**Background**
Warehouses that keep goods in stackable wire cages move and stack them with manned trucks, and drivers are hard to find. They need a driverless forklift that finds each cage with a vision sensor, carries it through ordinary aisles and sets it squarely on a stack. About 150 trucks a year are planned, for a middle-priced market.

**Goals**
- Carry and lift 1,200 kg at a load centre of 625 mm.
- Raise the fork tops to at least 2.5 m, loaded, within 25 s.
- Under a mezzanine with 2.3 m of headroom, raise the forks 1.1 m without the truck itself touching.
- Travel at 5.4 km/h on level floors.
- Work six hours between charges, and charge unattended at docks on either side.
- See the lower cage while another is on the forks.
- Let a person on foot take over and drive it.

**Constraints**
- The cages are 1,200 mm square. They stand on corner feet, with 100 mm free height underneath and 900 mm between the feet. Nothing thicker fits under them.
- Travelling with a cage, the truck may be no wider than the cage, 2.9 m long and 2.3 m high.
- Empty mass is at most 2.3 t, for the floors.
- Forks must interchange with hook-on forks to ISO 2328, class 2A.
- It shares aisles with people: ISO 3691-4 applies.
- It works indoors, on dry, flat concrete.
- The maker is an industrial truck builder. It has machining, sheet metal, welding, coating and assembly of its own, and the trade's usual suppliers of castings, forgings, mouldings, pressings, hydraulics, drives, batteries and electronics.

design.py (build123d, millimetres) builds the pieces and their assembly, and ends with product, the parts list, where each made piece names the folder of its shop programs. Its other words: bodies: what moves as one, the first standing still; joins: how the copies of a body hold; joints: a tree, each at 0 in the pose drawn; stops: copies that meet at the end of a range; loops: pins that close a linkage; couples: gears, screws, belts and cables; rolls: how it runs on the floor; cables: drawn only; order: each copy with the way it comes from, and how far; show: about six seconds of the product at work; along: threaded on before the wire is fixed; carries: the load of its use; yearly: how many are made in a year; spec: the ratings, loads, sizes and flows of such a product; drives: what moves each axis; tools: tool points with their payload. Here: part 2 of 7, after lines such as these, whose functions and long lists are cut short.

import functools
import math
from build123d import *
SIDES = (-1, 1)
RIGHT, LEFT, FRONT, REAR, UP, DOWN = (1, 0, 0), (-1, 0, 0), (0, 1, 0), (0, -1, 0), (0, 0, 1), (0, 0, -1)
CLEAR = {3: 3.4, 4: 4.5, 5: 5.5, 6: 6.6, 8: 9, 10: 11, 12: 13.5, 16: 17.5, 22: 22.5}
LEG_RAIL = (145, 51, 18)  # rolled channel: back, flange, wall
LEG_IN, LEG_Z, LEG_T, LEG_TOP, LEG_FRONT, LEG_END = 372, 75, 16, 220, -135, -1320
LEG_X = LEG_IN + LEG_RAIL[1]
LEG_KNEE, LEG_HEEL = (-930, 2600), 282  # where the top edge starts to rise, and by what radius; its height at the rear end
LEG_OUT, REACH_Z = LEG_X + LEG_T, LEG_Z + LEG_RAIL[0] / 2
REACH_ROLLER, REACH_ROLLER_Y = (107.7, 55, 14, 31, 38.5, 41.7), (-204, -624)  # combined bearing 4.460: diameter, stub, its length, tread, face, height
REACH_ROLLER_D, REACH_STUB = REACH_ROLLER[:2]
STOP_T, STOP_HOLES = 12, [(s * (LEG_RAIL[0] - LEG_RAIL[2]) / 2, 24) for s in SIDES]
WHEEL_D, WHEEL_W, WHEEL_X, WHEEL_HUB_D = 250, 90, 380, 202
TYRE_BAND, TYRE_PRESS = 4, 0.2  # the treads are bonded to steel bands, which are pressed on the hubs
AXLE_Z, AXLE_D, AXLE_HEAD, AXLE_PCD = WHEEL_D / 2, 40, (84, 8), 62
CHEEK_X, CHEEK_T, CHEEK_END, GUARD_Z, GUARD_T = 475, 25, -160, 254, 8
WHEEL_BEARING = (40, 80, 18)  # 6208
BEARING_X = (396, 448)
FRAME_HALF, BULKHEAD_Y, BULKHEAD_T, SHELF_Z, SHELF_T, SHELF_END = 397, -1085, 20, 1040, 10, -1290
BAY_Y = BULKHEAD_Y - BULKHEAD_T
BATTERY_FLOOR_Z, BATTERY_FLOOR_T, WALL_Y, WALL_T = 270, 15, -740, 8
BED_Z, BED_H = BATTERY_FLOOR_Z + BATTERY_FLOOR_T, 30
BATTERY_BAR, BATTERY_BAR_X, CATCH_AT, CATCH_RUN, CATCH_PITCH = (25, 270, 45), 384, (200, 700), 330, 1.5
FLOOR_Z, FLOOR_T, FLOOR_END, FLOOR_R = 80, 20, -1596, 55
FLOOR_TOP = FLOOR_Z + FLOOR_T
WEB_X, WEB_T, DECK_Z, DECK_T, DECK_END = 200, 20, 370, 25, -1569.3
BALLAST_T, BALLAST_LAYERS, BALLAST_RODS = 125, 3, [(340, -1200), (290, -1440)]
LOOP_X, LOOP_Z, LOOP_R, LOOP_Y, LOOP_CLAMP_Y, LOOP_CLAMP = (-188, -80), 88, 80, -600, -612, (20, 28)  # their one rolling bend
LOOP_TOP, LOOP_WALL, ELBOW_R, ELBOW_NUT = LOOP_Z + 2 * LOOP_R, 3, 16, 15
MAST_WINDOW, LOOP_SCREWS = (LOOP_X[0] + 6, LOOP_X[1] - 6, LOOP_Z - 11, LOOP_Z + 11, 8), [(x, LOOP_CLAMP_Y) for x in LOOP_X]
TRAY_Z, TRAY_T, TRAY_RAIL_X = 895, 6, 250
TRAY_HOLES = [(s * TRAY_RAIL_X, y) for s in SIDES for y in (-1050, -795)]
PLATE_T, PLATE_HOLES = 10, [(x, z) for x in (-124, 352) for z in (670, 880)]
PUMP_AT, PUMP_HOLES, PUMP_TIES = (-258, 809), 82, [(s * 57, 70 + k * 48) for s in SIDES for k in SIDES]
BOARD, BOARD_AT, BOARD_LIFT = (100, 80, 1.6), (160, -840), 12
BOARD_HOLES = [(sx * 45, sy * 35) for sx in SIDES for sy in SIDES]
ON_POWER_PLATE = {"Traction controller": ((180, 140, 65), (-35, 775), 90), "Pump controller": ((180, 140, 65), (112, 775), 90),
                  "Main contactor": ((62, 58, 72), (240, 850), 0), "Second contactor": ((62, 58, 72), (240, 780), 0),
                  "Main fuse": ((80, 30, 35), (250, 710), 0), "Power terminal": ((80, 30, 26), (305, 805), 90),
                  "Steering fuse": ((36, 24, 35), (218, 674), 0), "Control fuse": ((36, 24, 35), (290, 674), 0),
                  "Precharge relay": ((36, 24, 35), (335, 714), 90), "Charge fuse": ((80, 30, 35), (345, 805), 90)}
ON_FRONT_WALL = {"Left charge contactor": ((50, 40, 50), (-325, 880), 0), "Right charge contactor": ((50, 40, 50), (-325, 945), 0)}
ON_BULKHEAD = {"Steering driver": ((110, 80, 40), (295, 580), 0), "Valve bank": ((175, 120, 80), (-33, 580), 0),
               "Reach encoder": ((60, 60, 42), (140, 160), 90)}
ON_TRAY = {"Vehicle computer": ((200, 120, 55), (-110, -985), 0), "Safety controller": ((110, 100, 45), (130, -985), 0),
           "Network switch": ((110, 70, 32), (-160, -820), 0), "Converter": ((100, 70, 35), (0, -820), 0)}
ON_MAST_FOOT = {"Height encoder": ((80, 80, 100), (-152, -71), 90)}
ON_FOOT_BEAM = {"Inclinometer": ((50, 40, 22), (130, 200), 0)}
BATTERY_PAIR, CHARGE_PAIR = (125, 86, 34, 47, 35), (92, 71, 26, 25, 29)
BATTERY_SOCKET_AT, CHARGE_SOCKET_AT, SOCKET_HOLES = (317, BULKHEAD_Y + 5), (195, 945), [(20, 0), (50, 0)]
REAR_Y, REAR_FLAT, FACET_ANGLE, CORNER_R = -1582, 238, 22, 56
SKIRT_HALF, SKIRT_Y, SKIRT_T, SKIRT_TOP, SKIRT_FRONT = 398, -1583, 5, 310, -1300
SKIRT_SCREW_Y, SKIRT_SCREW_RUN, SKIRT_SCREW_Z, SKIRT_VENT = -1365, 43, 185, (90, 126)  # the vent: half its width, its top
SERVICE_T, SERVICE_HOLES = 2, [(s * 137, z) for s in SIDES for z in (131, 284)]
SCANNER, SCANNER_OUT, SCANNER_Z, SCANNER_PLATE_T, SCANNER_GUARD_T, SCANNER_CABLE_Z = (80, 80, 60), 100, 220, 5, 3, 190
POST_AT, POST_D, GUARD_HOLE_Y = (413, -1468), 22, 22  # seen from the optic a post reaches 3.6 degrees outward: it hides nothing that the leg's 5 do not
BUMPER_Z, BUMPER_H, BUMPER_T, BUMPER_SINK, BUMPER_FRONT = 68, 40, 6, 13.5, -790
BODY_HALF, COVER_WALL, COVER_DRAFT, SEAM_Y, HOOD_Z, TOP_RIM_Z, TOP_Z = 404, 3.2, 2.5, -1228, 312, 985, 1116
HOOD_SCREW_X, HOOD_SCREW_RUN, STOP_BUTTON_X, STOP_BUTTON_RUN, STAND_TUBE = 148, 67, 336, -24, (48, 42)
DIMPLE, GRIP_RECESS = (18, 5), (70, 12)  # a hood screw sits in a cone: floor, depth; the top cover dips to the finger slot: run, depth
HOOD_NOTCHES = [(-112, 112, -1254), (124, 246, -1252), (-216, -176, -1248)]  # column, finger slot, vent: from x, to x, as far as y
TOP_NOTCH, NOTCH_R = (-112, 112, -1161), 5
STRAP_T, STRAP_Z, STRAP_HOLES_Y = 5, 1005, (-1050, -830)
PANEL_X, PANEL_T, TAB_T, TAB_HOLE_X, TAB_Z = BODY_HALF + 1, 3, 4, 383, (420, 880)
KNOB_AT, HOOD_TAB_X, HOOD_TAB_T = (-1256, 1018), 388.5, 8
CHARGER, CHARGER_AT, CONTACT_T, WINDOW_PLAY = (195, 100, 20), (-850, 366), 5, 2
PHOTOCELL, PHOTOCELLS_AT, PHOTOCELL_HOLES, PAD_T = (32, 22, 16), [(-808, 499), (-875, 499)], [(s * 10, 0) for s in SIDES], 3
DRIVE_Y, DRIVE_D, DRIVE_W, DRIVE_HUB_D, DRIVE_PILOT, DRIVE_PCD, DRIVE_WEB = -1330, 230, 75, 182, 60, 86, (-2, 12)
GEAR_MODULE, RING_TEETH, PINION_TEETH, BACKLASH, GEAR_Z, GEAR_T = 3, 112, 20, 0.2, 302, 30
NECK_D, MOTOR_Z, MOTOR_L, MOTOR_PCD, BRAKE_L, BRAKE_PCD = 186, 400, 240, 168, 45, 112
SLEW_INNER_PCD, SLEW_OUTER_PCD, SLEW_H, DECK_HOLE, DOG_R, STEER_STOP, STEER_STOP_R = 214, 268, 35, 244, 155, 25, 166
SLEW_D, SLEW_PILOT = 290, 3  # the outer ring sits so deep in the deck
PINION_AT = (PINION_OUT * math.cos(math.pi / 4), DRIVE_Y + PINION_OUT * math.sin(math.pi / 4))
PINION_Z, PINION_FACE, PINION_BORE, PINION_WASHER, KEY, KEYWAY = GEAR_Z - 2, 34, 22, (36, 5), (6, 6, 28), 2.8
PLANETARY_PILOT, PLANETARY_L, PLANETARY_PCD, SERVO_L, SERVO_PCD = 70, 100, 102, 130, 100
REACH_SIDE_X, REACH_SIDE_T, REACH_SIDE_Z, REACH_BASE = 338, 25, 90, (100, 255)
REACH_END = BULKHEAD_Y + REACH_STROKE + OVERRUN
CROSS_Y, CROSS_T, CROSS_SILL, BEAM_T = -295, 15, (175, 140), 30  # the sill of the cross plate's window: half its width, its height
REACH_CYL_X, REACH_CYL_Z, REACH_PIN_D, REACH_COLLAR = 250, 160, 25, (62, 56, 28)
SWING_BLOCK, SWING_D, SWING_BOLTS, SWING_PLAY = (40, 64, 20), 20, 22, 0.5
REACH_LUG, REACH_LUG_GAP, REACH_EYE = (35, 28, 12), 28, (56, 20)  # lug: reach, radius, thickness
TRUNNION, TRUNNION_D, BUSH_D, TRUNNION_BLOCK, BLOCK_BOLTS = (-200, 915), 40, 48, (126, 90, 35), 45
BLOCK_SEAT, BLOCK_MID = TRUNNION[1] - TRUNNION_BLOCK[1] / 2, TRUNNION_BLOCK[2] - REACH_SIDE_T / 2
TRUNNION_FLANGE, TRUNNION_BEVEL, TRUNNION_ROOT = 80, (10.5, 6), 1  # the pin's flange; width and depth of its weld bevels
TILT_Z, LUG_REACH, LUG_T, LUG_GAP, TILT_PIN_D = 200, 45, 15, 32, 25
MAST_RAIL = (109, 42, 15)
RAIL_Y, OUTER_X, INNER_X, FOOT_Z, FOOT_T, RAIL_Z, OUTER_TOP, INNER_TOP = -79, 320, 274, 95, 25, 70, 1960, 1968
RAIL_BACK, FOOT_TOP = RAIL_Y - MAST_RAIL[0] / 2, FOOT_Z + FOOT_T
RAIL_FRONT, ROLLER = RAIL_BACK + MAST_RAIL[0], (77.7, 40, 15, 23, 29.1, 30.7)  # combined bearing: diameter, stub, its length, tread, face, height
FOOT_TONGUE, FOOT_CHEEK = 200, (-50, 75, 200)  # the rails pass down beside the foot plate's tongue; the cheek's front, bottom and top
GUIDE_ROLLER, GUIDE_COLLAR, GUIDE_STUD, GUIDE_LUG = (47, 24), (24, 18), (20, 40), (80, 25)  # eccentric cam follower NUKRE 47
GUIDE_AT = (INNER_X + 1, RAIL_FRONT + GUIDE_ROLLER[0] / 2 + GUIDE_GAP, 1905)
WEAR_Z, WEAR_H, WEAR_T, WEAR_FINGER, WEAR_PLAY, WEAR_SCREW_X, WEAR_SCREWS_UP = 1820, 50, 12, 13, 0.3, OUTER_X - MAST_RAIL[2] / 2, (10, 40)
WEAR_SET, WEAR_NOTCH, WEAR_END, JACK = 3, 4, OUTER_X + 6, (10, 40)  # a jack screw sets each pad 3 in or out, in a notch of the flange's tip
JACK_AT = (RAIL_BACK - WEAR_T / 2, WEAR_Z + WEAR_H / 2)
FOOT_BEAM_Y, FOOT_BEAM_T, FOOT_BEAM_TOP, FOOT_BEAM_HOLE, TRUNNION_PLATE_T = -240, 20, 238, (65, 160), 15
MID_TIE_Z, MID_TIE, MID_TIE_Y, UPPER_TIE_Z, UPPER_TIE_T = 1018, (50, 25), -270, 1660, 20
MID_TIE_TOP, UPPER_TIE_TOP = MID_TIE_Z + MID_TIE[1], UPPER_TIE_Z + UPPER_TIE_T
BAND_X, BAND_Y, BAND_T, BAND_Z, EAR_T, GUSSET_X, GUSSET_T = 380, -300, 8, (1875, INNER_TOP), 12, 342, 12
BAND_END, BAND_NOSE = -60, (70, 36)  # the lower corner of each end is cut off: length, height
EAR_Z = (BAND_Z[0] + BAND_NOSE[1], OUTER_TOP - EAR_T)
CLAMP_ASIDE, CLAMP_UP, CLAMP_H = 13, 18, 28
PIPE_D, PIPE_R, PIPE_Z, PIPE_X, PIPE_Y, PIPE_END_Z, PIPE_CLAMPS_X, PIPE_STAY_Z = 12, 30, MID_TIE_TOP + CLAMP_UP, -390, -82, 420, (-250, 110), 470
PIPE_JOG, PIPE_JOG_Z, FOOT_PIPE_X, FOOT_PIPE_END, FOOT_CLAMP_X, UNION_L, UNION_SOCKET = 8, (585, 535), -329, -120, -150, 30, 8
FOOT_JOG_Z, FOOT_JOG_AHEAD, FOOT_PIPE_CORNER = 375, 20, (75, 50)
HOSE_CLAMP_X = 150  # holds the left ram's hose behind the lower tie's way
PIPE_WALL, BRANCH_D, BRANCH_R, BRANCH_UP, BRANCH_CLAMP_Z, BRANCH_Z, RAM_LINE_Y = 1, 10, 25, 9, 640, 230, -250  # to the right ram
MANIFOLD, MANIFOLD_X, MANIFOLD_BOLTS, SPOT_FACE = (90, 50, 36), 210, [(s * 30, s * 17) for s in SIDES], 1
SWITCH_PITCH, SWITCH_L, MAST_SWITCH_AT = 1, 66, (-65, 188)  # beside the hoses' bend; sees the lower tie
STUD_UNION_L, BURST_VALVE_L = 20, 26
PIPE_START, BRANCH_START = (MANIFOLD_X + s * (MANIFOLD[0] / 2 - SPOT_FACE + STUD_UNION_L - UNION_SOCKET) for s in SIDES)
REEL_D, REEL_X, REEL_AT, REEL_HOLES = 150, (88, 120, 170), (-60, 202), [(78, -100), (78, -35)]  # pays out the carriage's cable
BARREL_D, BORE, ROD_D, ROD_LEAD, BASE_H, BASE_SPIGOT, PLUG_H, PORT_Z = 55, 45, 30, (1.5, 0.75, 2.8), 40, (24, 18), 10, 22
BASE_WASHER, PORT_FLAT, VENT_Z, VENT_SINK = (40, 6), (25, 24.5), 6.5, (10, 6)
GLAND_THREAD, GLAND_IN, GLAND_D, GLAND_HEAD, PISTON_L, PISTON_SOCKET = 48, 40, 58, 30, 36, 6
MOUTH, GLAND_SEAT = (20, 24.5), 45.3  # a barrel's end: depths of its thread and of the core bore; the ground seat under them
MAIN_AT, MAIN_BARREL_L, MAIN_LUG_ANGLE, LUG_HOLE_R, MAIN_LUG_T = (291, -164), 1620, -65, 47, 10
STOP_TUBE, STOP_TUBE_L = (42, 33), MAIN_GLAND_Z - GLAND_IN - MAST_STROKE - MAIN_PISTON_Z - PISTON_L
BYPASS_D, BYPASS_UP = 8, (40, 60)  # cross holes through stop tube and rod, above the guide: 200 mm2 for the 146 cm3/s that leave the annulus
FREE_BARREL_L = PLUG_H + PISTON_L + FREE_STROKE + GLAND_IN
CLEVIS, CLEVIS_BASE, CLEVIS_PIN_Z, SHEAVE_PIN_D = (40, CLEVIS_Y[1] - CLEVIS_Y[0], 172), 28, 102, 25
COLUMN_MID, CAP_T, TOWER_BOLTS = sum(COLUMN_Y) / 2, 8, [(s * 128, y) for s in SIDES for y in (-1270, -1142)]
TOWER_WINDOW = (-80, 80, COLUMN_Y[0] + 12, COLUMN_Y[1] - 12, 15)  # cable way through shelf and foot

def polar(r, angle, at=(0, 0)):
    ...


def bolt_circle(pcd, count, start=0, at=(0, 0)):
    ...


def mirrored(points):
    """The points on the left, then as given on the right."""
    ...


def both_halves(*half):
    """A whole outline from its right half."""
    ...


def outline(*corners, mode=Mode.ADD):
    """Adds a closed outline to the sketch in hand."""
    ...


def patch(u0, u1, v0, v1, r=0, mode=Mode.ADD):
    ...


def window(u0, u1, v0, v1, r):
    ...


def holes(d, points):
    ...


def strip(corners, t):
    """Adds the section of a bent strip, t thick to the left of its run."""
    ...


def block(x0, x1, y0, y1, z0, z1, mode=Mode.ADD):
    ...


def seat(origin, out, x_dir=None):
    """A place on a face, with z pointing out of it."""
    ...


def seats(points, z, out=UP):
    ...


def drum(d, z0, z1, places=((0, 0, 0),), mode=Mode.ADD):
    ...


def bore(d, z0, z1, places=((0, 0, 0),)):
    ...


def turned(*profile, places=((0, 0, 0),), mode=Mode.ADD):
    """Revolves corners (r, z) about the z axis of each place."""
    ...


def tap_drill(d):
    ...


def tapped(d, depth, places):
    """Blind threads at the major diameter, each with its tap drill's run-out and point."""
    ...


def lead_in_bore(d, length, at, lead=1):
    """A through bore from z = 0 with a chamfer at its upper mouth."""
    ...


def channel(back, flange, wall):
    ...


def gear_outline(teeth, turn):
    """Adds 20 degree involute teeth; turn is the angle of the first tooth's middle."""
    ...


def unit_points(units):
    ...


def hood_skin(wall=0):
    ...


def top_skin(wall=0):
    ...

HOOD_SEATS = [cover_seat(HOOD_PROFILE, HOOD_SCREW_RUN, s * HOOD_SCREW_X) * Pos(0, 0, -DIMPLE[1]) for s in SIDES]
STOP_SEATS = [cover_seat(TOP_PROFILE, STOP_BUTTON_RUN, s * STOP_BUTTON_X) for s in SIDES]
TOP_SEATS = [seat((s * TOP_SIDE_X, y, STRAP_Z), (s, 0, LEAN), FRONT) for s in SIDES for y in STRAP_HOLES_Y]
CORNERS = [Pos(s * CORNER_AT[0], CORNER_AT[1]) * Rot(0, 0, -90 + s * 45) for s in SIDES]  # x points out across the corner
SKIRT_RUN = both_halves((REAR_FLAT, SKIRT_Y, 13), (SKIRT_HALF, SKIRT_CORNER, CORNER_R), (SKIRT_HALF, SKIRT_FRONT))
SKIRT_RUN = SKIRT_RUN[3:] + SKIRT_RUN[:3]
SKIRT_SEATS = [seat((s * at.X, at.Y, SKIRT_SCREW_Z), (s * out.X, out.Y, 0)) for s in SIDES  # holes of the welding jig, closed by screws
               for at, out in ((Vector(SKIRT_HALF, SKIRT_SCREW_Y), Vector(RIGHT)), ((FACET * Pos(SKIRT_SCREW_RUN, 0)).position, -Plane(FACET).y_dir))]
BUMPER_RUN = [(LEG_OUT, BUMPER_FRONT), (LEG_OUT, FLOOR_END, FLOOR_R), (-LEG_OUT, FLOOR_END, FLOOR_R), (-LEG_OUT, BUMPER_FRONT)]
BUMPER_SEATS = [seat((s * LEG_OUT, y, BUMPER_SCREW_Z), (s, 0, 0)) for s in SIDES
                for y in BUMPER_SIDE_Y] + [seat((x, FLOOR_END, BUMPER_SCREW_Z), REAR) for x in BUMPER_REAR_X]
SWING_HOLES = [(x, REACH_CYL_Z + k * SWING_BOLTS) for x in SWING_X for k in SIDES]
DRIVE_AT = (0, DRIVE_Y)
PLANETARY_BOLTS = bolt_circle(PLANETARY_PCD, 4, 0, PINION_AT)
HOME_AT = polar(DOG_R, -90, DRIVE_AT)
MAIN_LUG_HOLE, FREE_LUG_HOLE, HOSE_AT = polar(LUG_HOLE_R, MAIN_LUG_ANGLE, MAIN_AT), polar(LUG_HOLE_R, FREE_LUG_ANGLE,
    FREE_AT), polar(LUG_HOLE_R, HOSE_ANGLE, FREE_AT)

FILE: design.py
def make_plug_shelf():
    x, y = BATTERY_SOCKET_AT
    with BuildPart() as p:
        with BuildSketch():
            outline((TRAY_RAIL_X + 20, BULKHEAD_Y), (x + 47, BULKHEAD_Y), (x + 47, y + BATTERY_PAIR[0], 10), (TRAY_RAIL_X + 20, y + BATTERY_PAIR[0]))
            holes(6, [(x, y + run) for run, _ in SOCKET_HOLES])
        extrude(amount=SHELF_T)
    return p.part


def make_front_wall():
    with BuildPart() as p:
        with BuildSketch():
            outline(*both_halves((FRAME_HALF, BED_Z), (FRAME_HALF, TOP_RIM_Z - 1, 10)))
            holes(6, mirrored([(TAB_HOLE_X, z) for z in TAB_Z]))
            holes(5, unit_points(ON_FRONT_WALL))
            holes(6, [(CHARGE_SOCKET_AT[0] + run, CHARGE_SOCKET_AT[1]) for run, _ in SOCKET_HOLES])
            holes(16, [CATCH_AT])
        extrude(amount=WALL_T)
    return p.part


def make_bulkhead():
    with BuildPart() as p:
        with BuildSketch():
            top = LEG_Z + LEG_RAIL[0]
            outline(*both_halves((LEG_X, BUMPER_Z), (LEG_X, top), (FRAME_HALF, top), (FRAME_HALF, 960), (FRAME_HALF - 1, SHELF_Z)))
            window(-150, 355, 900, 985, 12)  # cables between battery bay and drive bay
            window(*MAST_WINDOW)
            holes(54, mirrored([(REACH_CYL_X, REACH_CYL_Z)]))
            holes(10, SWING_HOLES)
            holes(14, [ON_BULKHEAD["Reach encoder"][1]])
            holes(CLEAR[10], [(PUMP_AT[0] + s * PUMP_HOLES / 2, PUMP_AT[1]) for s in SIDES])
            holes(8, PLATE_HOLES)
        extrude(amount=BULKHEAD_T)
        tapped(5, 10, seats(unit_points(ON_BULKHEAD), BULKHEAD_T))
    return p.part


def make_hose_tray():
    # a trough for the fixed leg of the loop that follows the reach; its sides end short of the mast's foot,
    # its floor where the hoses have lifted 10 off it
    (left, right), r = LOOP_X, 2 * LOOP_WALL
    with BuildPart() as p:
        with BuildSketch(Plane.XZ.offset(-BULKHEAD_Y)):
            strip([(left, 20), (left, 0, r), (right, 0, r), (right, 20)], LOOP_WALL)
        extrude(amount=BULKHEAD_Y - LOOP_Y + 100)
        with BuildSketch():
            outline((left + r, BULKHEAD_Y), (right - r, BULKHEAD_Y), (right - r, LOOP_Y + LOOP_R / 2, 10), (left + r, LOOP_Y + LOOP_R / 2, 10))
        extrude(amount=LOOP_WALL)
    return p.part


def make_rear_floor():
    with BuildPart() as p:
        with BuildSketch():
            outline(*both_halves((LEG_OUT, FLOOR_END, FLOOR_R), (LEG_OUT, LEG_END), (LEG_X, LEG_END), (LEG_X, BAY_Y), (WEB_X - 10, BAY_Y),
                                 (WEB_X - 10, -1550, 40)))
            holes(16, mirrored(BALLAST_RODS))
        extrude(amount=FLOOR_T)
        tapped(6, 16, [Pos(0, 0, -FLOOR_Z) * s for s in BUMPER_SEATS if s.position.Y < LEG_END])
    return p.part


def make_deck_web():
    with BuildPart() as p:
        with BuildSketch():
            patch(DECK_END + 4, BAY_Y, FLOOR_TOP, DECK_Z)
        extrude(amount=WEB_T)
    return p.part


def make_drive_deck():
    with BuildPart() as p:
        with BuildSketch():
            half = WEB_X + WEB_T
            outline((-half, BAY_Y), (-half, DECK_END, 12), (half, DECK_END, 12), (half, BAY_Y), (-10, BAY_Y), (-10, -1160, 15),
                    (-170, -1160, 15), (-170, BAY_Y))
            holes(DECK_HOLE, [DRIVE_AT])
            holes(CLEAR[10], bolt_circle(SLEW_OUTER_PCD, 8, 22.5, DRIVE_AT))
            holes(8, PLANETARY_BOLTS)
            holes(12, [HOME_AT])
        extrude(amount=DECK_T)
        lead_in_bore(PLANETARY_PILOT, DECK_T, PINION_AT)
        turned((0, 0), (SLEW_D / 2 + 1, 0), (SLEW_D / 2, 1), (SLEW_D / 2, SLEW_PILOT), (0, SLEW_PILOT), places=[DRIVE_AT], mode=Mode.SUBTRACT)
        tapped(6, 20, [Pos(0, 0, -DECK_Z) * s * Pos(0, 0, 1 - COVER_WALL - PAD_T) for s in HOOD_SEATS])
    return p.part


def make_steering_stop():
    # meets the ring gear's dog one degree beyond the steering range
    with BuildPart() as p:
        with BuildSketch():
            Rectangle(STEER_STOP, STEER_STOP)
        extrude(amount=SLEW_H)
    return p.part


def make_ballast():
    with BuildPart() as p:
        with BuildSketch():
            inner, front = WEB_X + WEB_T + 4, BAY_Y - 12
            outline((292, front, 8), (386, front, 8), (386, -1440, 20), (343, -1513, 20), (inner, -1560, 8), (inner, -1320, 8), (292, -1320, 20))
            holes(18, BALLAST_RODS)
        extrude(amount=BALLAST_T)
    return p.part


def make_shelf():
    with BuildPart() as p:
        with BuildSketch():
            outline(*both_halves((FRAME_HALF - 1, SHELF_END, 10), (FRAME_HALF - 1, BULKHEAD_Y)))
            window(*TOWER_WINDOW)
            holes(10, TOWER_BOLTS)
            holes(38, [(s.position.X, s.position.Y) for s in STOP_SEATS])  # leads of the stop buttons
        extrude(amount=SHELF_T)
    return p.part


def make_button_stand():
    # takes the blow on a stop button from the cover
    return tube(*STAND_TUBE, round(STOP_SEATS[0].position.Z - COVER_WALL - 1.2 - SHELF_Z - SHELF_T, 1))


def make_shelf_gusset():
    with BuildPart() as p:
        with BuildSketch():
            outline((BAY_Y, SHELF_Z), (BAY_Y - 115, SHELF_Z), (BAY_Y - 115, SHELF_Z - 15), (BAY_Y - 15, SHELF_Z - 100), (BAY_Y, SHELF_Z - 100))
        extrude(amount=SHELF_T)
    return p.part


def make_tray_rail():
    with BuildPart() as p:
        with BuildSketch():
            patch(TRAY_RAIL_X - 20, TRAY_RAIL_X + 20, BULKHEAD_Y, WALL_Y - WALL_T)
            holes(6, TRAY_HOLES[2:])
        extrude(amount=SHELF_T)
    return p.part


def make_hood_tab():
    with BuildPart() as p:
        with BuildSketch():
            outline((KNOB_AT[0] - 20, SHELF_Z), (KNOB_AT[0] - 20, KNOB_AT[1] - 20, 10), (KNOB_AT[0] + 20, KNOB_AT[1] - 20, 10),
                    (KNOB_AT[0] + 20, SHELF_Z))
            holes(8, [KNOB_AT])
        extrude(amount=HOOD_TAB_T)
    return p.part


def make_cover_strap():
    with BuildPart() as p:
        with BuildSketch():
            outline((BULKHEAD_Y, -18), (STRAP_HOLES_Y[1] + 15, -18, 10), (STRAP_HOLES_Y[1] + 15, 18, 10), (BULKHEAD_Y, 18))
            holes(4, [(y, 0) for y in STRAP_HOLES_Y])
        extrude(amount=STRAP_T)
    return p.part


def make_skirt():
    with BuildPart() as p:
        with BuildSketch():
            strip(SKIRT_RUN, SKIRT_T)
        extrude(amount=SKIRT_TOP - FLOOR_TOP)
        with BuildSketch(Plane.XZ.offset(-SKIRT_Y)):
            with Locations((0, 207 - FLOOR_TOP)):
                RectangleRounded(240, 130, 15)  # reach to the drive wheel
            half, top = SKIRT_VENT[0] + 5, SKIRT_VENT[1] - FLOOR_TOP
            patch(-half, half, top - 11, top, 5)  # lets air in, but no finger
        extrude(amount=-SKIRT_T, mode=Mode.SUBTRACT)
        bore(5, -SKIRT_T, 0, [seat((x, SKIRT_Y, z - FLOOR_TOP), REAR) for x, z in SERVICE_HOLES])
        bore(6, -SKIRT_T - 1, 0, [Pos(0, 0, -FLOOR_TOP) * s for s in SKIRT_SEATS])
        bore(12, -10, 1, [c * seat((CORNER_R, 0, SCANNER_CABLE_Z - FLOOR_TOP), RIGHT) for c in CORNERS])
    return p.part


def make_service_cover():
    with BuildPart() as p:
        with BuildSketch():
            outline(*both_halves((*SKIRT_VENT, 4), (100, 116, 4), (160, 116, 6), (160, 299, 6)))
            holes(CLEAR[5], SERVICE_HOLES)
        extrude(amount=SERVICE_T)
    return p.part


def corner_point(out, across):
    return tuple((CORNERS[1] * Pos(out, across)).position)[:2]


SCANNER_BOLTS = [(SCANNER_OUT + k * 22, s * 28) for k in SIDES for s in SIDES]


def make_scanner_plate():
    with BuildPart() as p:
        with BuildSketch():
            far, half = SCANNER_OUT + SCANNER[0] / 2 + SCANNER_GUARD_T, SCANNER[1] / 2 + 6
            outline((380, -1392), (412, -1392, 6), (LEG_OUT, -1428, 15), (LEG_OUT, -1478, 10), (*corner_point(75, half), 8),
                    (*corner_point(far, half), 6), (*corner_point(far, -half), 6),
                    (*corner_point(75, -half), 8), (320, -1574, 10), (268, -1586, 5), (260, -1560))
            outline(*SKIRT_RUN, mode=Mode.SUBTRACT)
            holes(CLEAR[5], [corner_point(*h) for h in SCANNER_BOLTS])
        extrude(amount=SCANNER_PLATE_T)
    return p.part


def make_scanner_post():
    with BuildPart() as p:
        drum(POST_D, 0, SCANNER_Z - FLOOR_TOP)
    return p.part


def make_scanner_guard():
    with BuildPart() as p:
        with BuildSketch():
            half, r = SCANNER[1] / 2 + 6, 2 * SCANNER_GUARD_T
            strip([(-68, -half), (SCANNER_GUARD_T, -half, r), (SCANNER_GUARD_T, half, r), (-68, half)], SCANNER_GUARD_T)
        extrude(amount=SCANNER[2])
        bore(CLEAR[4], 0, SCANNER_GUARD_T, [seat((0, s * GUARD_HOLE_Y, SCANNER[2] / 2), RIGHT) for s in SIDES])
    return p.part


def make_bumper_rail():
    with BuildPart() as p:
        with BuildSketch():
            strip(BUMPER_RUN, BUMPER_T)
        extrude(amount=BUMPER_H)
        turned((0, 0), (CLEAR[6] / 2, 0), (CLEAR[6] / 2, BUMPER_T - (BUMPER_SINK - CLEAR[6]) / 2), (BUMPER_SINK / 2, BUMPER_T), (0, BUMPER_T),
               places=[Pos(0, 0, -BUMPER_Z) * s for s in BUMPER_SEATS], mode=Mode.SUBTRACT)
    return p.part


def make_power_plate():
    with BuildPart() as p:
        with BuildSketch():
            patch(-136, 365, 655, 895, 8)
            holes(CLEAR[8], PLATE_HOLES)
            holes(5, unit_points(ON_POWER_PLATE))
        extrude(amount=PLATE_T)
    return p.part


def make_tray():
    with BuildPart() as p:
        with BuildSketch():
            patch(-TRAY_RAIL_X - 18, TRAY_RAIL_X + 18, -1072, -782, 10)
            holes(CLEAR[6], TRAY_HOLES)
            holes(5, unit_points(ON_TRAY))
            holes(4.2, [(BOARD_AT[0] + x, BOARD_AT[1] + y) for x, y in BOARD_HOLES])
        extrude(amount=TRAY_T)
    return p.part


def make_relay_board():
    with BuildPart() as p:
        with BuildSketch():
            Rectangle(*BOARD[:2])
            holes(3.2, BOARD_HOLES)
        extrude(amount=BOARD[2])
    return p.part


# ---------------------------------------------------------------- covers

def hood_dimples(wall=0):
    """Cones of 45 degrees; with a wall, their inner faces."""
    floor, rise = DIMPLE[0] / 2 + wall * math.tan(math.pi / 8), 2 * DIMPLE[1]
    with BuildPart() as p:
        turned((0, -wall), (floor, -wall, 3 + wall), (floor + rise, rise - wall), (0, rise - wall), places=HOOD_SEATS)
    return p.part


def grip_recess(wall=0):
    """A ramp with flanks of 45 degrees, drawn on past the seam; with a wall, its inner faces."""
    (x0, x1, _), (run, deep), flank = HOOD_NOTCHES[1], GRIP_RECESS, 40
    half = (x1 - x0) / 2 - deep + wall * math.tan(math.pi / 8)
    with BuildPart() as p:
        with BuildSketch(Plane(((x0 + x1) / 2 + deep / 2, SEAM_Y, TOP_Z - deep), x_dir=RIGHT, z_dir=(0, -run, -deep))):
            outline(*both_halves((half, -wall, 3 + wall), (half + flank, flank - wall)))
        extrude(amount=run + 30, both=True)
    return p.part


def make_hood():
    with BuildPart() as p:
        add(hood_skin() - hood_dimples())
        add(hood_skin(COVER_WALL) - hood_dimples(COVER_WALL), mode=Mode.SUBTRACT)
        with BuildSketch(Plane.XY.offset(TOP_Z - 20)):
            for x0, x1, y in HOOD_NOTCHES:
                patch(x0, x1, y, SEAM_Y + 20, NOTCH_R)
        extrude(amount=30, mode=Mode.SUBTRACT)
        bore(CLEAR[6], -8, 2, HOOD_SEATS)
        bore(10, -12, 2, [seat((s * BODY_HALF, *KNOB_AT), (s, 0, 0)) for s in SIDES])
    return p.part


def make_top_cover():
    with BuildPart() as p:
        add(top_skin() - grip_recess())
        add(top_skin(COVER_WALL) - grip_recess(COVER_WALL), mode=Mode.SUBTRACT)
        with BuildSketch(Plane.XY.offset(TOP_Z - 20)):
            patch(*TOP_NOTCH[:2], SEAM_Y - 20, TOP_NOTCH[2], NOTCH_R)
        extrude(amount=30, mode=Mode.SUBTRACT)
        bore(CLEAR[22], -8, 2, STOP_SEATS)  # 22 mm panel holes, IEC 60947-5-1
        turned((0, 1), (5.5, 1), (2.25, -2.25), (2.25, -6), (0, -6), places=TOP_SEATS, mode=Mode.SUBTRACT)
    return p.part


def make_side_panel():
    """Carries no wire: charging plate and photocells look through its windows, and it comes straight off over the leg."""
    with BuildPart() as p:
        with BuildSketch():
            outline((-660, LEG_TOP + 2), (-668, 520, 2500), (-722, 950, 700), (-738, 1022, 55), (-900, 1058, 1200),
                    (-1150, 1088, 900), (-1302, 1092, 70),
                    (-1328, 830, 2000), (-1346, 560, 2000), (-1346, 322, 42), (-1388, 314), (-1388, 227), (LEG_END - 4, 227),
                    (LEG_END - 4, LEG_HEEL + 2.5, 18), (LEG_KNEE[0], LEG_TOP + 2, LEG_KNEE[1]))
            holes(CLEAR[8], [KNOB_AT])
            for (length, width, _), r, places in ((CHARGER, 8, [CHARGER_AT]), (PHOTOCELL, 2, PHOTOCELLS_AT)):
                with Locations(*places):
                    RectangleRounded(length + 2 * WINDOW_PLAY, width + 2 * WINDOW_PLAY, r, mode=Mode.SUBTRACT)
        extrude(amount=PANEL_T)
    return p.part


def make_panel_tab():
    with BuildPart() as p:
        with BuildSketch():
            outline((PANEL_X - TAB_HOLE_X, -20), (PANEL_X - TAB_HOLE_X, 20), (-11, 20, 6), (-11, -20, 6))
            holes(CLEAR[6] + 0.4, [(0, 0)])
        extrude(amount=TAB_T)
    return p.part


# ---------------------------------------------------------------- wheels and steering, turned about the z axis

def make_load_hub():
    inner, outer = BEARING_X[0] + WHEEL_BEARING[2] - WHEEL_X, BEARING_X[1] - WHEEL_X
    r, rim = WHEEL_BEARING[1] / 2 - 0.012, WHEEL_HUB_D / 2  # seats 80 N7 for 6208 bearings
    with BuildPart() as p:
        turned((r + 1, 0), (rim - 1, 0), (rim, 1), (rim, WHEEL_W - 1), (rim - 1, WHEEL_W), (r + 1, WHEEL_W), (r, WHEEL_W - 1), (r, outer),
               (r - 4, outer), (r - 4, inner), (r, inner), (r, 1))
    return p.part


def tyre(d, hub, width):
    r = hub / 2 + TYRE_BAND
    with BuildPart() as p:
        turned((r, 1), (d / 2, 4, 6), (d / 2, width - 4, 6), (r, width - 1))
    return p.part


def tyre_band(hub, width):
    return tube(hub + 2 * TYRE_BAND, hub - TYRE_PRESS, width)


def make_load_tyre():
    return tyre(WHEEL_D, WHEEL_HUB_D, WHEEL_W)


def make_drive_tyre():
    return tyre(DRIVE_D, DRIVE_HUB_D, DRIVE_W)


AXLE_SEAT_L = CHEEK_X + CHEEK_T - BEARING_X[0] - 1
AXLE_L = AXLE_SEAT_L + 15


def make_stub_axle():
    """z = 0 is under the head; seat 40 g6 for 6208 bearings, end M35 x 1.5 for a KM7 nut."""
    head, r = AXLE_HEAD[0] / 2, AXLE_D / 2 - 0.01
    with BuildPart() as p:
        turned((0, AXLE_HEAD[1]), (head - 1.5, AXLE_HEAD[1]), (head, AXLE_HEAD[1] - 1.5), (head, 0), (r, 0),
               (r, 1 - AXLE_SEAT_L), (r - 1, -AXLE_SEAT_L),
               (16.4, -AXLE_SEAT_L), (16.4, -AXLE_SEAT_L - 3), (17.5, -AXLE_SEAT_L - 3), (17.5, 1.2 - AXLE_L), (16.3, -AXLE_L), (0, -AXLE_L))
        bore(CLEAR[8], 0, AXLE_HEAD[1], bolt_circle(AXLE_PCD, 4, 45))
        tapped(16, 20, [Pos(0, 0, AXLE_HEAD[1])])  # for a puller
    return p.part


def spacer(length):
    with BuildPart() as p:
        turned((AXLE_D / 2 + 0.7, 0), (24.5, 0), (25, 0.5), (25, length - 0.5), (24.5, length), (AXLE_D / 2 + 0.7, length),
               (AXLE_D / 2 + 0.2, length - 0.5), (AXLE_D / 2 + 0.2, 0.5))
    return p.part


def make_bearing_spacer():
    return spacer(BEARING_X[1] - BEARING_X[0] - WHEEL_BEARING[2])


def make_axle_collar():
    return spacer(CHEEK_X - BEARING_X[1] - WHEEL_BEARING[2])


def make_drive_hub():
    a, b = (DRIVE_W / 2 + x for x in DRIVE_WEB)
    rim, dish, pilot = DRIVE_HUB_D / 2, DRIVE_HUB_D / 2 - 12, DRIVE_PILOT / 2
    with BuildPart() as p:
        turned((dish + 1, 0), (rim - 1, 0), (rim, 1), (rim, DRIVE_W - 1), (rim - 1, DRIVE_W), (dish + 1, DRIVE_W), (dish, DRIVE_W - 1), (dish, b, 4),
               (pilot + 1, b), (pilot, b - 1),
               (pilot, a), (dish, a, 4), (dish, 1))
        bore(CLEAR[12], a, b, bolt_circle(DRIVE_PCD, 5, 36))
    return p.part


def make_ring_gear():
    with BuildPart() as p:
        with BuildSketch():
            gear_outline(RING_TEETH, 0)
            holes(CLEAR[10], bolt_circle(SLEW_INNER_PCD, 8, 22.5))
        extrude(amount=GEAR_T)
        lead_in_bore(NECK_D, GEAR_T, (0, 0))
        tapped(8, 16, seats([polar(DOG_R, -90)], GEAR_T))
    return p.part


def make_pinion():
    with BuildPart() as p:
        with BuildSketch():
            gear_outline(PINION_TEETH, 0)
        extrude(amount=PINION_FACE)
        lead_in_bore(PINION_BORE, PINION_FACE, (0, 0))
        block(0, PINION_BORE / 2 + KEYWAY, -KEY[0] / 2, KEY[0] / 2, 0, PINION_FACE, Mode.SUBTRACT)  # keyway, DIN 6885
    return p.part


def make_pinion_washer():
    return tube(PINION_WASHER[0], CLEAR[8], PINION_WASHER[1])


# ---------------------------------------------------------------- reach frame

def make_reach_side():
    notch = TRUNNION_BLOCK[0] / 2 + 0.25
    with BuildPart() as p:
        with BuildSketch():
            y, z = TRUNNION[0], BLOCK_SEAT
            outline((-110, REACH_SIDE_Z, 15), (-110, z + 8, 5), (y + notch, z + 8), (y + notch, z), (y - notch, z), (y - notch, z + 8),
                    (-282, z + 8, 5), (-312, 770, 60),
                    (-312, REACH_BASE[1], 30), (REACH_END, REACH_BASE[1], 10), (REACH_END, REACH_SIDE_Z, 10))
            holes(REACH_STUB + 0.3, [(y, REACH_Z) for y in REACH_ROLLER_Y])
        extrude(amount=REACH_SIDE_T)
        tapped(12, 24, [seat((y + s * BLOCK_BOLTS, z, REACH_SIDE_T / 2), FRONT) for s in SIDES])
    return p.part


def make_cross_plate():
    with BuildPart() as p:
        with BuildSketch():
            patch(-REACH_SIDE_X, REACH_SIDE_X, REACH_BASE[0], 765)
            outline(*both_halves((*CROSS_SILL, 15), (215, 215, 15), (272, 215, 20), (272, 592, 30)), mode=Mode.SUBTRACT)
        extrude(amount=CROSS_T)
    return p.part


def make_rear_beam():
    with BuildPart() as p:
        with BuildSketch():
            patch(-REACH_SIDE_X, REACH_SIDE_X, REACH_BASE[0] + 4, REACH_BASE[1] - 4)
            for s in SIDES:
                window(s * REACH_CYL_X - 59, s * REACH_CYL_X + 59, REACH_CYL_Z - 36, REACH_CYL_Z + 36, 8)
        extrude(amount=BEAM_T)
    return p.part

def make_clamp_shelf():
    # two of them hold the moving end of the loop, and the lines turn down between them
    with BuildPart() as p:
        with BuildSketch():
            back = REACH_END + BEAM_T - LOOP_CLAMP_Y
            outline((-10, back), (10, back), (10, 12, 8), (-10, 12, 8))
            holes(6, [(0, 0)])
        extrude(amount=STOP_T)
    return p.part


def lug(reach, r, t, pin):
    with BuildPart() as p:
        with BuildSketch():
            outline((-reach, -r), (r, -r, r - 1), (r, r, r - 1), (-reach, r))
            holes(pin, [(0, 0)])
        extrude(amount=t)
    return p.part


def make_tilt_lug():
    return lug(LUG_REACH, 30, LUG_T, TILT_PIN_D)


def make_reach_lug():
    return lug(*REACH_LUG, REACH_PIN_D)


def make_swing_block():
    depth, height, t = SWING_BLOCK
    with BuildPart() as p:
        with BuildSketch():
            Rectangle(depth, height)
        extrude(amount=t)
        lead_in_bore(SWING_D, t, (0, 0))
        bore(CLEAR[10], -depth / 2, depth / 2, [seat((0, s * SWING_BOLTS, t / 2), RIGHT) for s in SIDES])
    return p.part


TILT_GRIP, REACH_GRIP, SHEAVE_GRIP = LUG_GAP + 2 * LUG_T + 0.5, REACH_LUG_GAP + 2 * REACH_LUG[2] + 0.5, CLEVIS[1] + 0.5
CIRCLIP = (31, 23.9, 1.2, 5)  # DIN 471 for a pin of 25: outside, groove, thickness, gap


def headed_pin(d, grip):
    """z = 0 is under the head; its end is grooved for the circlip."""
    r, groove = d / 2, CIRCLIP[1] / 2
    with BuildPart() as p:
        turned((0, 5), (15, 5), (16, 4), (16, 0), (r, 0), (r, -grip), (groove, -grip), (groove, -grip - 1.3), (r, -grip - 1.3), (r, -grip - 4),
               (r - 1, -grip - 5), (0, -grip - 5))
    return p.part


def make_tilt_pin():
    return headed_pin(TILT_PIN_D - 0.12, TILT_GRIP)


def make_reach_pin():
    return headed_pin(REACH_PIN_D - 0.1, REACH_GRIP)


NIPPLE_SEAT = seat((0, TRUNNION_BLOCK[1] / 2, BLOCK_MID), FRONT)


def make_trunnion_block():
    with BuildPart() as p:
        with BuildSketch():
            Rectangle(*TRUNNION_BLOCK[:2])
        extrude(amount=TRUNNION_BLOCK[2])
        lead_in_bore(BUSH_D, TRUNNION_BLOCK[2], (0, 0))
        bore(CLEAR[12], -50, 50, [seat((s * BLOCK_BOLTS, 0, BLOCK_MID), FRONT) for s in SIDES])
        bore(6, -TRUNNION_BLOCK[1] / 2, 0, [NIPPLE_SEAT])
    return p.part


def make_trunnion_bush():
    """z = 0 is under the flange; pressed in 0.05 tight."""
    r, inside, length, z = BUSH_D / 2 + 0.025, TRUNNION_D / 2, TRUNNION_BLOCK[2] - 1, BLOCK_MID - TRUNNION_BLOCK[2]
    with BuildPart() as p:
        turned((inside + TRUNNION_ROOT, 2.5), (29, 2.5), (29, 0), (r, 0), (r, z + 2.5), (r - 1, z + 2.5), (r - 1, z - 2.5), (r, z - 2.5), (r, 1 - length),
               (r - 0.5, -length), (inside, -length), (inside, 2.5 - TRUNNION_ROOT))
        bore(3, 0, r, [seat((0, 0, z), FRONT)])  # grease way from the groove
    return p.part


# ---------------------------------------------------------------- outer mast

WEAR_NOTCH_Z = (WEAR_Z - 3 - RAIL_Z, WEAR_Z + WEAR_H + 3 - RAIL_Z)


def make_outer_rail():
    """Both flanges are notched and tapped for the pad and the pipe clamp, so that one rail serves either side."""
    back, flange, wall = MAST_RAIL
    with BuildPart() as p:
        with BuildSketch():
            channel(*MAST_RAIL)
        extrude(amount=OUTER_TOP - RAIL_Z)
        block(-back / 2, back / 2, flange - WEAR_NOTCH, flange, *WEAR_NOTCH_Z, Mode.SUBTRACT)
        tapped(8, 16, [seat((s * back / 2, OUTER_X - WEAR_SCREW_X, WEAR_Z + up - RAIL_Z), (s, 0, 0)) for s in SIDES for up in WEAR_SCREWS_UP])
        tapped(6, 14, [seat((s * (back - wall) / 2, 0, BRANCH_CLAMP_Z - RAIL_Z), REAR) for s in SIDES])
    return p.part


def make_guide_lug():
    # welded on the outer rail's front flange
    half, y = GUIDE_LUG[0] / 2, GUIDE_AT[1]
    with BuildPart() as p:
        with BuildSketch():
            outline((RAIL_FRONT, -half), (y + 23, -22, 20), (y + 23, 22, 20), (RAIL_FRONT, half))
            holes(GUIDE_COLLAR[0], [(y, 0)])
        extrude(amount=GUIDE_LUG[1])
    return p.part


def make_mast_pad():
    # its finger lies behind the inner rail, and its lip beside that rail's web; the screws go through slots
    back, tip, lip, finger = RAIL_BACK - WEAR_T, OUTER_X - MAST_RAIL[1] + WEAR_NOTCH - WEAR_SET, INNER_X + WEAR_PLAY, INNER_X - WEAR_FINGER
    with BuildPart() as p:
        with BuildSketch():
            outline((finger, back), (WEAR_END, back), (WEAR_END, RAIL_BACK), (tip, RAIL_BACK), (tip, RAIL_BACK + WEAR_T), (lip, RAIL_BACK + WEAR_T),
                    (lip, RAIL_BACK - WEAR_PLAY), (finger, RAIL_BACK - WEAR_PLAY))
        extrude(amount=WEAR_H)
        with BuildSketch(Plane.XZ.offset(-RAIL_BACK)):
            with Locations(*((WEAR_SCREW_X, up) for up in WEAR_SCREWS_UP)):
                SlotCenterToCenter(2 * WEAR_SET, CLEAR[8])
        extrude(amount=WEAR_T, mode=Mode.SUBTRACT)
    return p.part


def make_foot_plate():
    with BuildPart() as p:
        with BuildSketch():
            tip = OUTER_X - MAST_RAIL[1]
            outline(*both_halves((OUTER_X, FOOT_BEAM_Y - FOOT_BEAM_T), (OUTER_X, RAIL_BACK), (tip + 3, RAIL_BACK), (tip - 1, RAIL_BACK - 4),
                                 (FOOT_TONGUE, RAIL_BACK - 4, 12), (FOOT_TONGUE, RAIL_FRONT + 8, 8)))
            holes(BASE_SPIGOT[0] + 0.5, mirrored([MAIN_AT]))
        extrude(amount=FOOT_T)
        tapped(5, 10, seats(unit_points(ON_MAST_FOOT) + REEL_HOLES, FOOT_T))
    return p.part


def make_foot_cheek():
    # ties the foot plate's end to the outer rail's web
    (front, low, high), back = FOOT_CHEEK, FOOT_BEAM_Y - FOOT_BEAM_T
    with BuildPart() as p:
        with BuildSketch():
            outline((back, low, 10), (front, low, 10), (front, high, 10), (RAIL_BACK, high, 30), (back, FOOT_TOP + 15, 10))
        extrude(amount=TRUNNION_PLATE_T)
    return p.part


def make_foot_beam():
    with BuildPart() as p:
        with BuildSketch():
            outline(*both_halves((225, FOOT_TOP), (225, 170, 10), (170, FOOT_BEAM_TOP, 10)))
            holes(5, unit_points(ON_FOOT_BEAM))
            holes(12, [MAST_SWITCH_AT])
            holes(26, [FOOT_BEAM_HOLE])  # cable way
        extrude(amount=FOOT_BEAM_T)
        tapped(6, 14, [seat((x, FOOT_BEAM_TOP, FOOT_BEAM_T / 2), FRONT) for x in (FOOT_CLAMP_X, HOSE_CLAMP_X)])
    return p.part


def make_trunnion_plate():
    with BuildPart() as p:
        with BuildSketch():
            back = MID_TIE_Y - MID_TIE[0] / 2
            outline((-75, 830, 10), (-75, MID_TIE_TOP, 10), (back, MID_TIE_TOP), (back, 985, 20), (-245, 865, 30), (-150, 830, 30))
            holes(TRUNNION_FLANGE + 0.2, [TRUNNION])
        extrude(amount=TRUNNION_PLATE_T)
    return p.part


TRUNNION_L, JOURNAL_D = REACH_SIDE_X + TRUNNION_BLOCK[2] - OUTER_X, TRUNNION_D - 0.12


def make_trunnion_pin(stock=0):
    # Its flange lies flush in the plate and is welded right through from both faces; the two journals are then finished in line.
    # At 11.7 kN the root bears 35 MPa and the weld 33
    r, rim, t, (wide, deep) = JOURNAL_D / 2 + stock, TRUNNION_FLANGE / 2, TRUNNION_PLATE_T, TRUNNION_BEVEL
    with BuildPart() as p:
        turned((0, 0), (rim - wide, 0), (rim, deep), (rim, t - deep), (rim - wide, t), (r, t, TRUNNION_ROOT), (r, TRUNNION_L - 1.5 - stock),
               (r - 1.5 - stock, TRUNNION_L), (0, TRUNNION_L))
    return p.part


def make_middle_tie():
    with BuildPart() as p:
        with BuildSketch():
            Rectangle(2 * OUTER_X, MID_TIE[0])
            holes(26, [(MANIFOLD_X, 0)])  # for the union under the manifold
        extrude(amount=MID_TIE[1])
        tapped(6, 14, seats([(MANIFOLD_X + x, y) for x, y in MANIFOLD_BOLTS] + [(x, -CLAMP_ASIDE) for x in PIPE_CLAMPS_X], MID_TIE[1]))
    return p.part


def make_upper_tie():
    with BuildPart() as p:
        with BuildSketch():
            outline(*both_halves((268, BAND_Y, 15), (360, -205, 15), (360, -105, 10), (340, -60, 8), (OUTER_X, -60), (OUTER_X, RAIL_BACK),
                                 (322, -140), (322, -180, 12), (297, -197, 6), (297, -232, 15), (255, -262, 15)))
            holes(10, mirrored([MAIN_LUG_HOLE]))
        extrude(amount=UPPER_TIE_T)
    return p.part


def make_top_band():
    r = 2.5 * BAND_T
    with BuildPart() as p:
        with BuildSketch():
            half = [(265, BAND_Y, r), (312, -245, r - BAND_T), (BAND_X, -245, r), (BAND_X, BAND_END)]
            strip([(-c[0], *c[1:]) for c in reversed(half)] + half, BAND_T)
        extrude(amount=BAND_Z[1] - BAND_Z[0])
        with BuildSketch(Plane.XZ.offset(-BAND_Y)):
            outline(*both_halves((215, -5), (190, 25, 20)))
        extrude(amount=-BAND_T, mode=Mode.SUBTRACT)
        with BuildSketch(Plane.YZ):
            outline((BAND_END, 0), (BAND_END, BAND_NOSE[1]), (BAND_END - BAND_NOSE[0], 0))
        extrude(amount=BAND_X, both=True, mode=Mode.SUBTRACT)
    return p.part


def make_band_ear():
    with BuildPart() as p:
        with BuildSketch():
            outline((OUTER_X, -62), (BAND_X - BAND_T, -62), (BAND_X - BAND_T, -222), (338, -222, 6), (338, RAIL_BACK, 6), (OUTER_X, RAIL_BACK))
        extrude(amount=EAR_T)
    return p.part


def make_side_gusset():
    with BuildPart() as p:
        with BuildSketch():
            patch(-200, -112, UPPER_TIE_TOP, EAR_Z[0])
            holes(JACK[0], [JACK_AT])
        extrude(amount=GUSSET_T)
    return p.part


def make_rear_gusset():
    with BuildPart() as p:
        with BuildSketch():
            outline((240, UPPER_TIE_TOP), (262, UPPER_TIE_TOP), (254, BAND_Z[0] + 50), (215, BAND_Z[0] + 50), (215, BAND_Z[0] - 10))
            holes(12, [(248, UPPER_TIE_TOP + 40)])
        extrude(amount=GUSSET_T)
    return p.part


PIPE_LOW_X, FOOT_PIPE_Y, FOOT_PIPE_Z = PIPE_X + PIPE_JOG, FOOT_BEAM_Y - FOOT_BEAM_T / 2 - CLAMP_ASIDE, FOOT_BEAM_TOP + CLAMP_UP
PIPE_RUN = [(PIPE_START, MID_TIE_Y, PIPE_Z), (PIPE_X, MID_TIE_Y, PIPE_Z), (PIPE_X, PIPE_Y, PIPE_Z), (PIPE_X, PIPE_Y, PIPE_JOG_Z[0]),
            (PIPE_LOW_X, PIPE_Y, PIPE_JOG_Z[1]), (PIPE_LOW_X, PIPE_Y, PIPE_END_Z)]
FOOT_JOG_Y, FOOT_JOG_DROP = PIPE_Y + FOOT_JOG_AHEAD, math.hypot(FOOT_PIPE_X - PIPE_LOW_X, FOOT_JOG_AHEAD)
FOOT_PIPE_RUN = [(PIPE_LOW_X, PIPE_Y, PIPE_END_Z - UNION_L + 2 * UNION_SOCKET), (PIPE_LOW_X, PIPE_Y, FOOT_JOG_Z),
                 (FOOT_PIPE_X, FOOT_JOG_Y, FOOT_JOG_Z - FOOT_JOG_DROP), (FOOT_PIPE_X, FOOT_JOG_Y, FOOT_PIPE_Z),
                 (FOOT_PIPE_X, FOOT_PIPE_Y + FOOT_PIPE_CORNER[1], FOOT_PIPE_Z), (FOOT_PIPE_X + FOOT_PIPE_CORNER[0], FOOT_PIPE_Y, FOOT_PIPE_Z),
                 (FOOT_PIPE_END, FOOT_PIPE_Y, FOOT_PIPE_Z)]
BRANCH_X, BRANCH_Y, RAM_PORT_Z = OUTER_X + BRANCH_UP, RAIL_FRONT - MAST_RAIL[2] / 2 - CLAMP_ASIDE, FOOT_TOP + PORT_Z
BRANCH_RUN = [(BRANCH_START, MID_TIE_Y, PIPE_Z), (BRANCH_X, MID_TIE_Y, PIPE_Z), (BRANCH_X, BRANCH_Y, PIPE_Z), (BRANCH_X, BRANCH_Y, BRANCH_Z),
              (BRANCH_X, RAM_LINE_Y, BRANCH_Z), (MAIN_AT[0], RAM_LINE_Y, RAM_PORT_Z),
              (MAIN_AT[0], MAIN_AT[1] - PORT_FLAT[1] - BURST_VALVE_L + UNION_SOCKET, RAM_PORT_Z)]


def pipe(run, d=PIPE_D, r=PIPE_R):
    """Hydraulic tube EN 10305-4, from its first end."""
    with BuildPart() as p:
        with BuildLine():
            FilletPolyline(*[Vector(q) - Vector(run[0]) for q in run], radius=r)
        with BuildSketch(Plane((0, 0, 0), z_dir=Vector(run[1]) - Vector(run[0]))):
            Circle(d / 2)
            Circle(d / 2 - PIPE_WALL, mode=Mode.SUBTRACT)
        sweep()
    return p.part


def make_feed_pipe():
    return pipe(PIPE_RUN)


def make_foot_pipe():
    # runs in between the outer rail and the reach frame, clear of it at full forward tilt, to the lift hose on the foot beam
    return pipe(FOOT_PIPE_RUN)


def make_branch_pipe():
    return pipe(BRANCH_RUN, BRANCH_D, BRANCH_R)


PIPE_STAY_L = -PIPE_LOW_X - OUTER_X - CLAMP_UP


def make_pipe_stay():
    with BuildPart() as p:
        drum(20, 0, PIPE_STAY_L)
        tapped(6, 14, [Pos(0, 0, PIPE_STAY_L)])
    return p.part


MANIFOLD_FACES = [seat((s * MANIFOLD[0] / 2, 0, MANIFOLD[2] / 2), (s, 0, 0)) for s in SIDES] + [seat((0, 0, 0), DOWN)]
MANIFOLD_PORTS = [face * Pos(0, 0, -SPOT_FACE) for face in MANIFOLD_FACES]
GALLERY_D, MANIFOLD_THREADS = 11, [(18, 30), (14, PORT_FLAT[0]), (14, PORT_FLAT[0])]


def make_manifold():
    """Splits the lift oil between the two rams; inlet M18 x 1.5 and outlets M14 x 1.5 with spot faces, ISO 9974."""
    with BuildPart() as p:
        with BuildSketch():
            Rectangle(*MANIFOLD[:2])
            holes(CLEAR[6], MANIFOLD_BOLTS)
        extrude(amount=MANIFOLD[2])
        bore(GALLERY_D, -MANIFOLD[0], 0, MANIFOLD_PORTS[:1])
        for port, (thread, spot) in zip(MANIFOLD_PORTS, MANIFOLD_THREADS):
            bore(spot, 0, SPOT_FACE, [port])
            tapped(thread, 13, [port])
    return p.part


# ---------------------------------------------------------------- lift cylinders

BASE_PORT, VENT = seat((0, -PORT_FLAT[1], PORT_Z), REAR, RIGHT), seat((0, VENT_SINK[1] - GLAND_D / 2, VENT_Z), REAR, RIGHT)


def make_cylinder_base():
    """z = 0 stands on its tie; the port is M14 x 1.5."""
    r, plug, (spigot, deep) = BARREL_D / 2, BORE / 2 - 0.1, BASE_SPIGOT
    with BuildPart() as p:
        turned((0, -deep), (spigot / 2 - 1, -deep), (spigot / 2, 1 - deep), (spigot / 2, 0), (r, 0), (r, BASE_H), (plug, BASE_H),
               (plug, BASE_H + PLUG_H - 1), (plug - 1, BASE_H + PLUG_H), (0, BASE_H + PLUG_H))
        turned((0, BASE_H + PLUG_H), (7, BASE_H + PLUG_H), (7, PORT_Z - 3), (0, PORT_Z - 3 - 7 / math.tan(math.radians(59))), mode=Mode.SUBTRACT)
        tapped(10, 20, [seat((0, 0, -deep), DOWN)])
        bore(PORT_FLAT[0], 0, 5, [BASE_PORT])  # spot face for the union's seal, ISO 9974
        tapped(14, 13, [BASE_PORT])
    return p.part


def tube(d, inside, length):
    with BuildPart() as p:
        with BuildSketch():
            Circle(d / 2)
            holes(inside, [(0, 0)])
        extrude(amount=length)
    return p.part


def make_base_washer():
    return tube(BASE_WASHER[0], CLEAR[10], BASE_WASHER[1])


def seat_profile(length):
    """From the honed bore up to the thread's core: cones lead the seals past the gland's seat."""
    r, core = GLAND_SEAT / 2, length - MOUTH[1]
    return [(BORE / 2, length - GLAND_IN - 2), (r, length - GLAND_IN - 1), (r, core - 1.2), (tap_drill(GLAND_THREAD) / 2, core)]


def barrel(length):
    """One honed tube from base to gland."""
    thread, (*cones, core) = GLAND_THREAD / 2, seat_profile(length)
    with BuildPart() as p:
        add(tube(BARREL_D, BORE, length))
        turned((0, cones[0][1]), *cones, core, (core[0], length - MOUTH[0]), (thread, length - MOUTH[0]), (thread, length), (0, length),
               mode=Mode.SUBTRACT)
    return p.part


def make_ram_barrel():
    return barrel(MAIN_BARREL_L)


def make_free_barrel():
    return barrel(FREE_BARREL_L)


def make_stop_tube():
    with BuildPart() as p:
        add(tube(*STOP_TUBE, STOP_TUBE_L))
        bore(BYPASS_D, -BORE, BORE, [seat((0, 0, up), RIGHT) for up in BYPASS_UP])
    return p.part


ROD_BAND, ROD_SEAL, GLAND_RING = (-32, 10, 33), (13, 6.3, 38), (-35, 2.8, 42)  # grooves: from z, width, diameter
WIPER_D, WIPER_H = 40, 7  # open seat for a pressed-in wiper, ISO 6195 B
WIPER_Z = GLAND_HEAD - WIPER_H
